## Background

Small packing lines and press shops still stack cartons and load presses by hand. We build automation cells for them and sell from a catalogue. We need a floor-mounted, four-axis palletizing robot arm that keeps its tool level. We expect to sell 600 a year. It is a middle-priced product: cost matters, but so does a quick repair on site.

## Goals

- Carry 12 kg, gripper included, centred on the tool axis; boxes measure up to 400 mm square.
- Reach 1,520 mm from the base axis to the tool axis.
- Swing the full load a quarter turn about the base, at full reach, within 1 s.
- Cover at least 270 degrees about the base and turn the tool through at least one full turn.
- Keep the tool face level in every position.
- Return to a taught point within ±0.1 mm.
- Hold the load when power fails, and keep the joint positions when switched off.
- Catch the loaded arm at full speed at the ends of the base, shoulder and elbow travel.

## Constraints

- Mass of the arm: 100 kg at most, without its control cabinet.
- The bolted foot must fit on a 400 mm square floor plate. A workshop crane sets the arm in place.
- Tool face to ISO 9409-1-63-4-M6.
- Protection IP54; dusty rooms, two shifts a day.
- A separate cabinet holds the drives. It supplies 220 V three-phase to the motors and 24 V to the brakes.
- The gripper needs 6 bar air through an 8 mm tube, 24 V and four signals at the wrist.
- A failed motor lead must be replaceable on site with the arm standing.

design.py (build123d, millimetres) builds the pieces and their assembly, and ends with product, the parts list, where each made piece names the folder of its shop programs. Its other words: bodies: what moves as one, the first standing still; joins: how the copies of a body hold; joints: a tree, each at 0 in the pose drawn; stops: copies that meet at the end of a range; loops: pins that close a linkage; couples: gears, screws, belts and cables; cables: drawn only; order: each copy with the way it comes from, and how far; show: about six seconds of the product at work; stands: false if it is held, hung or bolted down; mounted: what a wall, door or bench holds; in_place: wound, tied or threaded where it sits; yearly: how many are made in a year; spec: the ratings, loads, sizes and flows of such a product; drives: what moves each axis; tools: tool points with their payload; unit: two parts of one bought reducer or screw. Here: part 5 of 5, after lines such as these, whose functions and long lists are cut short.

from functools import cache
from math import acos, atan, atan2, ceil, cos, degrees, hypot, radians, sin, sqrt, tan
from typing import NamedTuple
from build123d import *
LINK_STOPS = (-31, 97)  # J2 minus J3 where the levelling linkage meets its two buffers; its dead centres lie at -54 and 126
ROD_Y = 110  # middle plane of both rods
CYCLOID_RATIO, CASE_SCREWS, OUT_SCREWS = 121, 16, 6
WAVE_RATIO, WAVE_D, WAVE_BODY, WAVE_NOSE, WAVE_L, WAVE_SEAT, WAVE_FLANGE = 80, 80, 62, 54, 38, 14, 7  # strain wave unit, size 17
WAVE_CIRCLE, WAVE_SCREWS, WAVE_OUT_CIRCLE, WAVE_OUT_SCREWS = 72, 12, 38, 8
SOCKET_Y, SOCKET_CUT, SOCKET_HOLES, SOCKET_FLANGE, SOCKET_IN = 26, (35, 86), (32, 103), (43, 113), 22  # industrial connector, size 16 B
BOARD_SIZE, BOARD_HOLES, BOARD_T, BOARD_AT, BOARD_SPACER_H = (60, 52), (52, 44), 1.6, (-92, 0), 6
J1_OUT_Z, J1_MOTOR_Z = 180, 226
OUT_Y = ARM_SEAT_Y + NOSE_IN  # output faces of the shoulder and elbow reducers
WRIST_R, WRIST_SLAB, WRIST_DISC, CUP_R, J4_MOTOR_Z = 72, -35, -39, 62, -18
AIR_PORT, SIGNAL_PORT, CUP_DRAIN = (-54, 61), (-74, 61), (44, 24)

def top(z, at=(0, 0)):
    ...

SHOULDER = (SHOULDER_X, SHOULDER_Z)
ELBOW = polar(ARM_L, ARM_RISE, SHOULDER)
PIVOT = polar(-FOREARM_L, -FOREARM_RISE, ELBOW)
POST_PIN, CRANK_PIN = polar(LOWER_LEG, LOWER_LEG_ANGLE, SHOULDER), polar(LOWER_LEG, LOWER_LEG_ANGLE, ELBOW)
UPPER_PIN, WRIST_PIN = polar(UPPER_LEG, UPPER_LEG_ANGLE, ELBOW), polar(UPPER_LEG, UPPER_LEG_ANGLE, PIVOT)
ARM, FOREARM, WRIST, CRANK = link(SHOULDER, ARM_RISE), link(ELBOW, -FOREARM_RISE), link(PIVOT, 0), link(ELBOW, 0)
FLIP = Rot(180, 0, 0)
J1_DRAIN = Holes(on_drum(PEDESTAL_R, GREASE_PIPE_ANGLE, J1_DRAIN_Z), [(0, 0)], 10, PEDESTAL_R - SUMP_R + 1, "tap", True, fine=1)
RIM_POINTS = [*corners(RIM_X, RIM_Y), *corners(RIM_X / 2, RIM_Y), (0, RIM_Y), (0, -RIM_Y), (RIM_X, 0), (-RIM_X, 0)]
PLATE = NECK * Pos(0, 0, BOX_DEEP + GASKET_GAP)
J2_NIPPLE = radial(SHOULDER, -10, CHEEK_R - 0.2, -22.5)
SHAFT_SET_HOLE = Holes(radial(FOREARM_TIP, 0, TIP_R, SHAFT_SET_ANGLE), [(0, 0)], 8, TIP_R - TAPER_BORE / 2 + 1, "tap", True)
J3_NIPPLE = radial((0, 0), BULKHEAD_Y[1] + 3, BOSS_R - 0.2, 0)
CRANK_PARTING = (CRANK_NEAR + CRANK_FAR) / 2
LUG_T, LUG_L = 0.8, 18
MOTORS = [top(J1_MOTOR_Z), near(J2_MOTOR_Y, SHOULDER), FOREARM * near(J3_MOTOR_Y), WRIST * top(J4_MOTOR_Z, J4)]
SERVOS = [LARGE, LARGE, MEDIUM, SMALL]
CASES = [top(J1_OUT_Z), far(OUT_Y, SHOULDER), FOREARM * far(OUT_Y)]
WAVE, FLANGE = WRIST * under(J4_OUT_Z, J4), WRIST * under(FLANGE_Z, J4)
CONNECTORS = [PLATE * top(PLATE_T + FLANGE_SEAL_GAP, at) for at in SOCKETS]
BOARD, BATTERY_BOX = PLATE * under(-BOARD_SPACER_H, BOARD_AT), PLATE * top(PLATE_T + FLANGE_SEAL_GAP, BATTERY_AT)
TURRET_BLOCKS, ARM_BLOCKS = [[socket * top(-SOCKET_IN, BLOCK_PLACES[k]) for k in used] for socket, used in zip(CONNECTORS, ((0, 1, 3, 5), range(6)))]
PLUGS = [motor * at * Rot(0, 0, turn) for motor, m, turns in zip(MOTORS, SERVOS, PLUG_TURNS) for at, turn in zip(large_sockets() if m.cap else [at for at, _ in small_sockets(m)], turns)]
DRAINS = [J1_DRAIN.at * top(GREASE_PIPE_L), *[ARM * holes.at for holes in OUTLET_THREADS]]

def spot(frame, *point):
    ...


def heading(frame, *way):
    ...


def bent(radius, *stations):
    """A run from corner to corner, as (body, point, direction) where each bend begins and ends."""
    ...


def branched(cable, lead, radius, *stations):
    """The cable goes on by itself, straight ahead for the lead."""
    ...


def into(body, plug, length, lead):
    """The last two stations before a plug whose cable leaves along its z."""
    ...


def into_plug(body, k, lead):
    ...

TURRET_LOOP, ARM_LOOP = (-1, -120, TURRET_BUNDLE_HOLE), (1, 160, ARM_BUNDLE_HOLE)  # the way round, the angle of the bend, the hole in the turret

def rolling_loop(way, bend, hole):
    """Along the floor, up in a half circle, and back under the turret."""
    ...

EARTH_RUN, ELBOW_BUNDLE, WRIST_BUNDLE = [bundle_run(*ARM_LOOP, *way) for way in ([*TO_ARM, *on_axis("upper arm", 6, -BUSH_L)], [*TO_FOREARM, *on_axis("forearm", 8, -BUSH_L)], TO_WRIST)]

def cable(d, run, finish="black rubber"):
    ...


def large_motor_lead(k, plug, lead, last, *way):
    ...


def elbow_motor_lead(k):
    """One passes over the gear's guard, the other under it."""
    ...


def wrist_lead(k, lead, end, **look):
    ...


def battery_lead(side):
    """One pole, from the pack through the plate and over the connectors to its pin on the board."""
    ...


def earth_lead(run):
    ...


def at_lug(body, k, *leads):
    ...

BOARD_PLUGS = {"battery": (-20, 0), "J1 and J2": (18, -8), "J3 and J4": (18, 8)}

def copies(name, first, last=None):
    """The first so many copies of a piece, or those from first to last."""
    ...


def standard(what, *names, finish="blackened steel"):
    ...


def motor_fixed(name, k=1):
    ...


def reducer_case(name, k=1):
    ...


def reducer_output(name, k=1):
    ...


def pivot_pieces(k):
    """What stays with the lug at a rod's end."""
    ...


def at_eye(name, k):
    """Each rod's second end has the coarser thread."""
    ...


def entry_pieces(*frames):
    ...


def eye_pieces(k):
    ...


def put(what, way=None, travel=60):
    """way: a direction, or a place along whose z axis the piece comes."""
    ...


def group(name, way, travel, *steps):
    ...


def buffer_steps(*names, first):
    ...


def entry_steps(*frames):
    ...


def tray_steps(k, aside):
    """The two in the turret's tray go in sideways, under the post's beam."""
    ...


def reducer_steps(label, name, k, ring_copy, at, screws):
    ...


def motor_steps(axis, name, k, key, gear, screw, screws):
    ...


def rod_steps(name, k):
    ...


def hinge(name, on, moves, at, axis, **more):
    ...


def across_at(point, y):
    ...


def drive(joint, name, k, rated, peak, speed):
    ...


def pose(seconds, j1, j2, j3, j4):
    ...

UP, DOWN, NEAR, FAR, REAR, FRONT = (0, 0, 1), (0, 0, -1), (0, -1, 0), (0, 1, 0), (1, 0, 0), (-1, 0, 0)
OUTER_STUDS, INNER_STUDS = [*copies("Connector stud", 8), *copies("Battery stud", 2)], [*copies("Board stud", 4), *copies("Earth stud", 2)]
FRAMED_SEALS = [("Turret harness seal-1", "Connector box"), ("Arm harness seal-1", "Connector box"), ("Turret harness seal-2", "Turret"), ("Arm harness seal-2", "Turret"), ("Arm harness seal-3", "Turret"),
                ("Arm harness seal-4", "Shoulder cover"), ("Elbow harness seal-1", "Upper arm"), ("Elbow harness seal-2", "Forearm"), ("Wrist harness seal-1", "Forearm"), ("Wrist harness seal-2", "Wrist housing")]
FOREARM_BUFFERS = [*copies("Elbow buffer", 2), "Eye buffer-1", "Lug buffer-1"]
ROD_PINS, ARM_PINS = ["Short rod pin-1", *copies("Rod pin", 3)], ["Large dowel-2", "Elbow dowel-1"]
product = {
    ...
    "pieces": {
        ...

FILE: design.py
        **standard("ISO4762 M8x40", "Large case screw"), **standard("ISO4762 M8x30", "Large motor screw"), **standard("ISO4762 M8x25", "Turret screw"), **standard("ISO4762 M8x20", "Collar screw", "Box screw", finish="zinc steel"),
        **standard("ISO4762 M6x30", "Elbow case screw", "Gear screw"), **standard("ISO4762 M6x16", "Elbow motor screw"), **standard("ISO4762 M5x16", "Motor plate screw"), **standard("ISO4762 M5x12", "Generator screw"),
        **standard("ISO4762 M4x16", "Wrist motor screw"), **standard("ISO4762 M4x12", "Pin screw", finish="zinc steel"), **standard("ISO4762 M4x10", "Cap screw"),
        **standard("ISO4762 M5x10", "Flange screw"), **standard("ISO4762 M3x12", "Wrist case screw"),
        **standard("ISO10642 M6x16", "Stub screw"), **standard("ISO10642 M5x16", "Retainer screw", finish="zinc steel"), **standard("ISO10642 M5x12", "Shelf screw", finish="zinc steel"),
        **standard("ISO7380 M5x12", "Plate screw", "Hatch screw", finish="zinc steel"), **standard("ISO7380 M4x10", "Lid screw", "Cover screw", finish="zinc steel"),
        **standard("ISO7380 M4x12", "Frame screw", finish="zinc steel"), **standard("ISO7380 M3x10", "Battery lid screw", finish="zinc steel"),
        **standard("ISO4026 M8x20", "Shaft set screw"), **standard("ISO4026 M6x6", "Grease plug"), **standard("ISO4026 M5x6", "Nut set screw"),
    },
    "bodies": {
        "base": ["Base-1"],
        "turret": ["Turret-1", "Turret hub-1", "Turret lid-1", *reducer_output("Large reducer", 1), *reducer_case("Large reducer", 2), *motor_fixed("Large motor", 1), *motor_fixed("Large motor", 2), *copies("Motor plug", 2), *copies("Encoder plug", 2),
                   "Large O-ring-2", *copies("Large lip seal", 2), "Large face O-ring-1", "Large dowel-1", "Hub dowel-1", *copies("Shoulder buffer", 2), "Grease plug-3", *entry_pieces(3, 4, 5), "Turret harness seal-3", *copies("Grease nipple", 2),
                   *copies("Large case screw", CASE_SCREWS + 1, 2 * CASE_SCREWS), *copies("Hub bolt", OUT_SCREWS), *copies("Bolt washer", OUT_SCREWS), *copies("Turret screw", 8), *copies("Large motor screw", 8), *copies("Lid screw", 6), *pivot_pieces(1)],
        "upper arm": ["Upper arm-1", "Shoulder cover-1", "Cover gasket-1", "Crank stub-1", "Crank retainer-1", *reducer_output("Large reducer", 2), *reducer_output("Elbow reducer"), "Large dowel-2", "Elbow dowel-1", *entry_pieces(6, 7),
                      "Large face O-ring-2", "Elbow face O-ring-1", "Crank shim-1", *copies("Crank bearing inner ring", 2), *copies("Crank seal", 2), *copies("Shoulder bolt", OUT_SCREWS), *copies("Bolt washer", OUT_SCREWS + 1, 2 * OUT_SCREWS), *copies("Elbow bolt", OUT_SCREWS),
                      *copies("Elbow washer", OUT_SCREWS), *copies("Stub screw", 6), *copies("Retainer screw", 4), *copies("Drain plug", 2, 3), *copies("Cover screw", 6), "Earth lug-4", "Arm earth screw-1"],
        "forearm": ["Forearm-1", "Elbow motor plate-1", "Wrist shaft-1", *copies("Wrist spacer", 2), *reducer_case("Elbow reducer"), *motor_fixed("Elbow motor"), "Small plug-1", "Small encoder plug-1", "Elbow O-ring-1", "Small lip seal-1",
                    *copies("Taper bearing inner ring", 2), *FOREARM_BUFFERS, *entry_pieces(8, 9), "Elbow lead seal-1", "Guard O-ring-1", "Grease nipple-3", *copies("Elbow case screw", CASE_SCREWS),
                    *copies("Elbow motor screw", 4), *copies("Motor plate screw", 4), "Shaft set screw-1"],
        "wrist": ["Wrist housing-1", *copies("Pivot cap", 2), *copies("Pivot shim", 2), *motor_fixed("Wrist motor"), "Small plug-2", "Small encoder plug-2", "Circular spline-1", "Crossed roller bearing-1", *copies("Small lip seal", 2, 3),
                  *copies("Taper bearing outer ring", 2), "Wrist O-ring-1", "Wrist motor O-ring-1", *entry_pieces(10), *copies("Small cable bush", 2), *copies("Pivot circlip", 2), "Air fitting-1", "Signal socket-1", *copies("Wrist case screw", WAVE_SCREWS),
                  *copies("Wrist motor screw", 4), *copies("Cap screw", 8), *copies("Grease plug", 2), *pivot_pieces(4)],
        "flange": ["Tool flange-1", "Flexspline-1", "Flange dowel-1", *copies("Flange screw", WAVE_OUT_SCREWS)],
        "crank": ["Bell crank-1", "Crank circlip-1", *copies("Crank bearing outer ring", 2), *pivot_pieces(2), *pivot_pieces(3)],
        "lower rod": ["Lower rod-1", *eye_pieces(1), *eye_pieces(2)],
        "upper rod": ["Upper rod-1", *eye_pieces(3), *eye_pieces(4)],
        "J1 rotor": ["Large motor rotor-1", "Motor key-1", "Base input gear-1", "Gear screw-1"],
        "J2 rotor": ["Large motor rotor-2", "Motor key-2", "Shoulder input gear-1", "Gear screw-2"],
        "J3 rotor": ["Elbow motor rotor-1", "Motor key-3", "Elbow input gear-1", "Gear screw-3"],
        "J4 rotor": ["Wrist motor rotor-1", "Wrist motor key-1", "Wave generator-1", "Generator screw-1"],
    },
    # Screws and rod nuts go in with thread locker; plugs, nipples, the plate's studs and the input gears' end screws with sealant. Neither is a join here
    # Studs are clinched, the hub's dowel is m6 in H7 and lip seals are sold 0.2 oversize; all are drawn at their nominal size
    "joins": [
        *[[copy, "Connector plate-1", "press"] for copy in OUTER_STUDS + INNER_STUDS],
        *[[copy, wall + "-1", "press"] for copy, wall in (*FRAMED_SEALS, ("Turret harness seal-3", "Turret lid"), ("Elbow lead seal-1", "Elbow motor plate"))],
        ["Large lip seal-1", "Turret hub-1", "press"], ["Large lip seal-2", "Turret-1", "press"], ["Small lip seal-1", "Forearm-1", "press"],
        *[[copy, "Wrist housing-1", "press"] for copy in copies("Small lip seal", 2, 3) + copies("Small cable bush", 2)],
        ["Hub dowel-1", "Turret hub-1", "press"],
        # The diamond pins go in on the bench, under a punch that keys on their flanks, so no press force passes a reducer's bearings
        ["Large dowel-1", "Turret hub-1", "press"], *[[copy, "Upper arm-1", "press"] for copy in ARM_PINS], ["Flange dowel-1", "Tool flange-1", "press"],
        *[[at_eye("Rod end", k), f"Circlip-{k}", "snap"] for k in (1, 2, 3, 4)], *[["Wrist housing-1", copy, "snap"] for copy in copies("Pivot circlip", 2)],
        *[[copy, f"Base connector-{1 + (k >= len(TURRET_BLOCKS))}", "snap"] for k, copy in enumerate(copies("Contact block", 10))],
        *[[copy, "Bell crank-1", "press"] for copy in copies("Crank bearing outer ring", 2)], ["Bell crank-1", "Crank circlip-1", "snap"],
    ],
    # The controller holds J2 minus J3 between -30 and 96 degrees, just inside the two buffers on the forearm; "after" names one pose in which a whole range is free
    "joints": [
        hinge("J1", "base", "turret", (0, 0, J1_OUT_Z - 30), UP, range=[-155, 155]),
        hinge("J2", "turret", "upper arm", across_at(SHOULDER, OUT_Y - 30), NEAR, range=[0, 122], after={"J3": 28}),
        hinge("J3", "upper arm", "forearm", across_at(ELBOW, OUT_Y - 30), FAR, range=[-16, 94], after={"J2": 70}),
        hinge("wrist pivot", "forearm", "wrist", across_at(PIVOT, 0), NEAR, range=[-LINK_STOPS[1], -LINK_STOPS[0]]),
        hinge("J4", "wrist", "flange", spot(WAVE, 0, 0, -10), heading(WRIST, *UP), range=[-360, 360]),
        hinge("crank", "upper arm", "crank", across_at(ELBOW, CRANK_PARTING), NEAR),
        hinge("lower rod", "turret", "lower rod", across_at(POST_PIN, ROD_Y), NEAR),
        hinge("upper rod", "crank", "upper rod", across_at(UPPER_PIN, ROD_Y), NEAR),
        *[hinge(f"J{k + 1} rotor", on, f"J{k + 1} rotor", spot(MOTORS[k], 0, 0, SERVOS[k].length / 3), heading(MOTORS[k], *UP)) for k, on in enumerate(("turret", "turret", "forearm", "wrist"))],
    ],
    "stops": [{"joint": "wrist pivot", "at": -LINK_STOPS[0], "between": ["Rod end-2", "Eye buffer-1"]}, {"joint": "wrist pivot", "at": -LINK_STOPS[1], "between": ["Wrist housing-1", "Lug buffer-1"]}],
    "loops": [{"between": ["lower rod", "crank"], "at": across_at(CRANK_PIN, ROD_Y), "axis": NEAR}, {"between": ["upper rod", "wrist"], "at": across_at(WRIST_PIN, ROD_Y), "axis": NEAR}],
    "couples": [
        {"follows": "J1 rotor", "drive": "J1", "ratio": CYCLOID_RATIO - 1, "between": ["Base input gear-1", "Large reducer crankshaft-1"], "unit": True},  # the motor rides on the carrier
        {"follows": "J2 rotor", "drive": "J2", "ratio": CYCLOID_RATIO, "between": ["Shoulder input gear-1", "Large reducer crankshaft-4"], "unit": True},
        {"follows": "J3 rotor", "drive": "J3", "ratio": CYCLOID_RATIO, "between": ["Elbow input gear-1", "Elbow reducer crankshaft-1"], "unit": True},
        {"follows": "J4 rotor", "drive": "J4", "ratio": -WAVE_RATIO, "between": ["Wave generator-1", "Flexspline-1"], "unit": True},
    ],
    "drives": [drive("J1", "Large motor", 1, 412, 1029, 175), drive("J2", "Large motor", 2, 412, 1029, 135), drive("J3", "Elbow motor", 1, 167, 412, 123), drive("J4", "Wrist motor", 1, 22, 43, 300)],
    "tools": [{"on": "Tool flange-1", "at": list(FLANGE.position), "payload_kg": 12}],

    # The cabinet holds the main breaker, a fuse for each rail, the four servo drives, the 24 V supply, the contactors and the two-channel stop circuit, which takes the torque off the drives and drops the brakes.
    # Motor rails, 220 V three-phase from each drive: J1 and J2 7.5 A rated, 22 A peak, on 4 x 1.5 mm2 through connector 1; J3 3 A, 9 A peak, and J4 on 4 x 0.5 mm2 through connector 2.
    # The J4 drive is limited to 1.5 A, which gives the reducer's 43 N m at 70 % efficiency.
    # Brake rail, 24 V 2.5 A from the cabinet's supply, switched by each drive's brake output: a pair in each motor's power cable (0.8, 0.8, 0.5 and 0.3 A).
    # Encoder rails, 5 V 0.2 A from each drive, with the serial line to its feedback input: one shielded cable for each motor.
    # Backup rail, 3.6 V 0.4 mA from the battery, through the battery board's fuse and diodes and the two connectors to a pair in each encoder cable; its capacitors bridge ten minutes.
    # Gripper rail, 24 V 2 A and four signals from the cabinet's I/O board to the wrist's M12 socket; air at 6 bar in an 8 mm tube to the wrist's G1/8 port.
    # Protective earth, 1.5 mm2 on bare seats: from the connectors' frames to the plate, from the plate to box and base, to the upper arm, and a core in each power cable to its motor's case and the link that carries it.
    "cables": [
        large_motor_lead(0, 0, 19, 0),  # J1 power and brake
        large_motor_lead(1, 1, 60, 60),  # J1 encoder
        large_motor_lead(2, 2, 40, 45, (100, 118, 322), (-85, 112, 322), (-85, -67, 322)),  # J2 power and brake
        large_motor_lead(3, 3, 55, 20, (100, 104, 337), (-72, 104, 337), (-72, -95, 337), (-112, -130, 424), (-112, -170, 424)),  # J2 encoder
        elbow_motor_lead(0),  # J3 power and brake
        elbow_motor_lead(1),  # J3 encoder
        wrist_lead(3, 30, into_plug("wrist", 6, 72)),  # J4 power and brake
        wrist_lead(4, 30, into_plug("wrist", 7, 72)),  # J4 encoder
        wrist_lead(0, 55, into("wrist", WRIST * top(0, AIR_PORT), 3, 27), finish="grey plastic"),  # air
        wrist_lead(2, 62, into("wrist", WRIST * top(WRIST_SLAB, SIGNAL_PORT), 9, 44)),  # gripper signals
        cable(21.5, rolling_loop(*TURRET_LOOP), "black plastic"),  # greased braided sleeves take the rub in the drum
        cable(23.3, rolling_loop(*ARM_LOOP), "black plastic"),
        cable(1.6, battery_lead(-1), "red plastic"),
        cable(1.6, battery_lead(1), "black plastic"),
        *[cable(3, bent(10, ("base", spot(BOARD, *at, BOARD_T)), ("base", spot(BOARD, *at, 30)), ("base", spot(socket, 0, -at[1] - 16, -SOCKET_IN - 18)), ("base", spot(socket, 0, -at[1] - 16, -SOCKET_IN))), "grey plastic")
          for at, socket in zip((BOARD_PLUGS["J1 and J2"], BOARD_PLUGS["J3 and J4"]), CONNECTORS)],  # backup rail
        earth_lead(bent(10, *at_lug("base", 1, 0, 16), ("base", at_lug("base", 1, 16)[0][1] + heading(PLATE, 15, 0, -8)))),  # plate to connector
        earth_lead(bent(10, *[("base", spot(CONNECTORS[k], 0, -33, -SOCKET_IN - z)) for k, z in ((0, 0), (0, 11), (1, 11), (1, 0))])),  # on to the other connector
        earth_lead(bent(10, *at_lug("base", 2, 0, 20), *[("base", (277, y, z)) for y, z in ((138, 120), (138, 40), (92, 40), (92, 70))], *at_lug("base", 3, 16, 0))),  # plate to box and base, with slack
        earth_lead(branched(EARTH_RUN, 8, 10, ("upper arm", spot(ARM, -LUG_L - 20, 124, 0)), *at_lug("upper arm", 4, 20, 0))),  # connector to upper arm
    ],
    # Each tested lead is drawn in from its motor, contact block first. In the drum the tails are sleeved through the hatch, led round their end of the shelf and out through the neck;
    # a swing of J1 to its far end then lays the loop. The blocks click into the connectors, and the split seals and frames are closed last. One lead comes out the same way, with the arm standing.
    "order": [
        put("Base-1"), *buffer_steps(*copies("Base buffer", 2), first=0), put("Drum liner-1", UP, 180), put(copies("Shelf post", 4), UP, 180), put("Cable shelf-1", UP), put(copies("Shelf screw", 4), UP),
        put("Grease pipe-1", J1_DRAIN.at, 90), put("Drain plug-1", J1_DRAIN.at, 20),
        *reducer_steps("J1 reducer", "Large reducer", 1, "Large O-ring-1", CASES[0], copies("Large case screw", CASE_SCREWS)),
        *group("turret", UP, 80, put("Turret-1"), *group("hub", DOWN, 70, put("Turret hub-1"), put("Large dowel-1", DOWN, 30)), put("Hub dowel-1", DOWN, 40), put(copies("Turret screw", 8), DOWN),
               put("Large face O-ring-1", DOWN, 20), put(["Large lip seal-1", "Grease nipple-1"], UP, 70), put("Grease plug-3", NEAR, 20)),
        put(copies("Bolt washer", OUT_SCREWS), UP, 120), put(copies("Hub bolt", OUT_SCREWS), UP, 120),
        *motor_steps(0, "Large motor", 1, "Motor key-1", "Base input gear-1", "Gear screw-1", copies("Large motor screw", 4)),
        put(["Motor plug-1", "Encoder plug-1"], REAR, 30),
        *reducer_steps("J2 reducer", "Large reducer", 2, "Large O-ring-2", CASES[1], copies("Large case screw", CASE_SCREWS + 1, 2 * CASE_SCREWS)),
        *buffer_steps(*copies("Shoulder buffer", 2), first=2), put("Grease nipple-2", J2_NIPPLE, 15),
        *group("upper arm", FAR, 120, put("Upper arm-1"), put(ARM_PINS, NEAR, 30), put(["Large face O-ring-2", "Elbow face O-ring-1"], NEAR, 20), *[put(f"Drain plug-{k}", DRAINS[k - 1], 20) for k in (2, 3)]),
        put([*copies("Bolt washer", OUT_SCREWS + 1, 2 * OUT_SCREWS), "Earth lug-4"], FAR, 110), put([*copies("Shoulder bolt", OUT_SCREWS), "Arm earth screw-1"], FAR, 110), put("Large lip seal-2", NEAR),
        *motor_steps(1, "Large motor", 2, "Motor key-2", "Shoulder input gear-1", "Gear screw-2", copies("Large motor screw", 5, 8)), put(["Motor plug-2", "Encoder plug-2"], REAR, 30),
        *group("forearm", NEAR, 120, put("Forearm-1"), put("Small lip seal-1", FAR, 90), put("Grease nipple-3", FOREARM * J3_NIPPLE, 15), *buffer_steps(*FOREARM_BUFFERS, first=4),
               *reducer_steps("J3 reducer", "Elbow reducer", 1, "Elbow O-ring-1", CASES[2], copies("Elbow case screw", CASE_SCREWS))),
        put(copies("Elbow washer", OUT_SCREWS), FAR, 100), put(copies("Elbow bolt", OUT_SCREWS), FAR, 100), put("Guard O-ring-1", NEAR), put("Elbow motor plate-1", NEAR), put([*copies("Motor plate screw", 4), "Elbow lead seal-1"], NEAR),
        *motor_steps(2, "Elbow motor", 1, "Motor key-3", "Elbow input gear-1", "Gear screw-3", copies("Elbow motor screw", 4)), put(["Small plug-1", "Small encoder plug-1"], PLUGS[4], 20),
        put("Crank stub-1", FAR), put(copies("Stub screw", 6), FAR), put("Crank seal-1", FAR),
        *group("crank", FAR, 80, put("Bell crank-1"), put("Crank circlip-1", FAR, 40), *[put([f"Crank bearing outer ring-{k}", f"Crank bearing inner ring-{k}"], way, 50) for k, way in ((1, NEAR), (2, FAR))]),
        put("Crank shim-1", FAR), put("Crank seal-2", FAR), put("Crank retainer-1", FAR), put(copies("Retainer screw", 4), FAR),
        *group("wrist", heading(WRIST, *FRONT), 120, put("Wrist housing-1"), put("Pivot circlip-1", FAR, 20), put("Pivot circlip-2", NEAR, 20), put("Small lip seal-2", NEAR), put(["Small lip seal-3", *copies("Small cable bush", 2)], FAR),
               put("Wrist spacer-1", FAR, 30), put("Wrist spacer-2", NEAR, 30), put("Air fitting-1", WRIST, 30),
               put(["Signal socket-1", *copies("Grease plug", 2)], WAVE, 30),
               *group("J4 reducer", WAVE, 60, put(["Circular spline-1", "Crossed roller bearing-1", "Flexspline-1"]), {"put": ["Wrist O-ring-1"], "in_place": "opened"}), put(copies("Wrist case screw", WAVE_SCREWS), WAVE),
               put("Wrist motor O-ring-1", UP, 40), *motor_steps(3, "Wrist motor", 1, "Wrist motor key-1", "Wave generator-1", "Generator screw-1", copies("Wrist motor screw", 4)),
               *group("flange", WAVE, 60, put("Tool flange-1"), put("Flange dowel-1", WAVE * FLIP, 20)), put(copies("Flange screw", WAVE_OUT_SCREWS), WAVE)),
        put("Wrist shaft-1", NEAR, 170), put("Shaft set screw-1", FOREARM * SHAFT_SET_HOLE.at, 30),
        *[step for k, way in ((1, NEAR), (2, FAR)) for step in (put([f"Taper bearing inner ring-{k}", f"Taper bearing outer ring-{k}"], way), put(f"Pivot shim-{k}", way),
                                                                    put(f"Pivot cap-{k}", way), put(copies("Cap screw", 4 * k - 3, 4 * k), way))],
        put(["Small plug-2", "Small encoder plug-2"], REAR, 20), *rod_steps("Lower rod", 1), *rod_steps("Upper rod", 3),
        put("Cover gasket-1", FAR), put("Shoulder cover-1", FAR), put(copies("Cover screw", 6), FAR),
        *entry_steps(10, 9, 8, 7, 6, 5), *tray_steps(4, (-33, 9)), *tray_steps(3, (-1, -3)), put("Turret lid-1", REAR, 260), put(copies("Lid screw", 6), UP, 20), put("Turret harness seal-3", UP, 20), put("Hatch gasket-1", FAR), put("Hatch-1", FAR), put(copies("Hatch screw", 4), FAR),
        put("Connector box-1", REAR), put([*copies("Box screw", 4), "Earth lug-3"], REAR, 100), put("Base earth screw-1", REAR, 100), *entry_steps(1, 2), put("Box gasket-1", REAR), put(copies("Gasket spacer", len(RIM_POINTS)), REAR),
        *group("connector plate", REAR, 60, put("Connector plate-1"), put(OUTER_STUDS, FRONT), put(INNER_STUDS, REAR), put([*copies("Connector seal", 2), "Battery case seal-1"], REAR), put([*copies("Base connector", 2), "Battery case-1"], REAR),
               put([*copies("Connector nut", 8), *copies("Battery nut", 2), *copies("Coding pin", 4)], REAR), put([*copies("Board spacer", 4), *copies("Contact block", 10)], FRONT),
               put(["Battery board-1", *copies("Earth lug", 2)], FRONT), put([*copies("Board nut", 4), *copies("Earth nut", 2)], FRONT)),
        put(copies("Plate screw", len(RIM_POINTS)), REAR), put("Battery-1", REAR), put("Battery lid seal-1", REAR), put("Battery lid-1", REAR), put(copies("Battery lid screw", 2), REAR),
    ],
    "show": [pose(1.2, 40, 62, 10, 0), pose(0.8, 40, 86, 24, 0), pose(0.8, 40, 50, 14, 0), pose(1.8, -125, 60, 44, 180), pose(0.8, -125, 92, 62, 180), pose(0.8, -125, 50, 30, 180), pose(1.3, 0, 20, 0, 0)],
    "stands": False,
    "mounted": ["Base-1"],
    "spec": {"grams": 100000, "ip": 54, "mates": [["Tool flange-1", "PCD 63"]]},
}
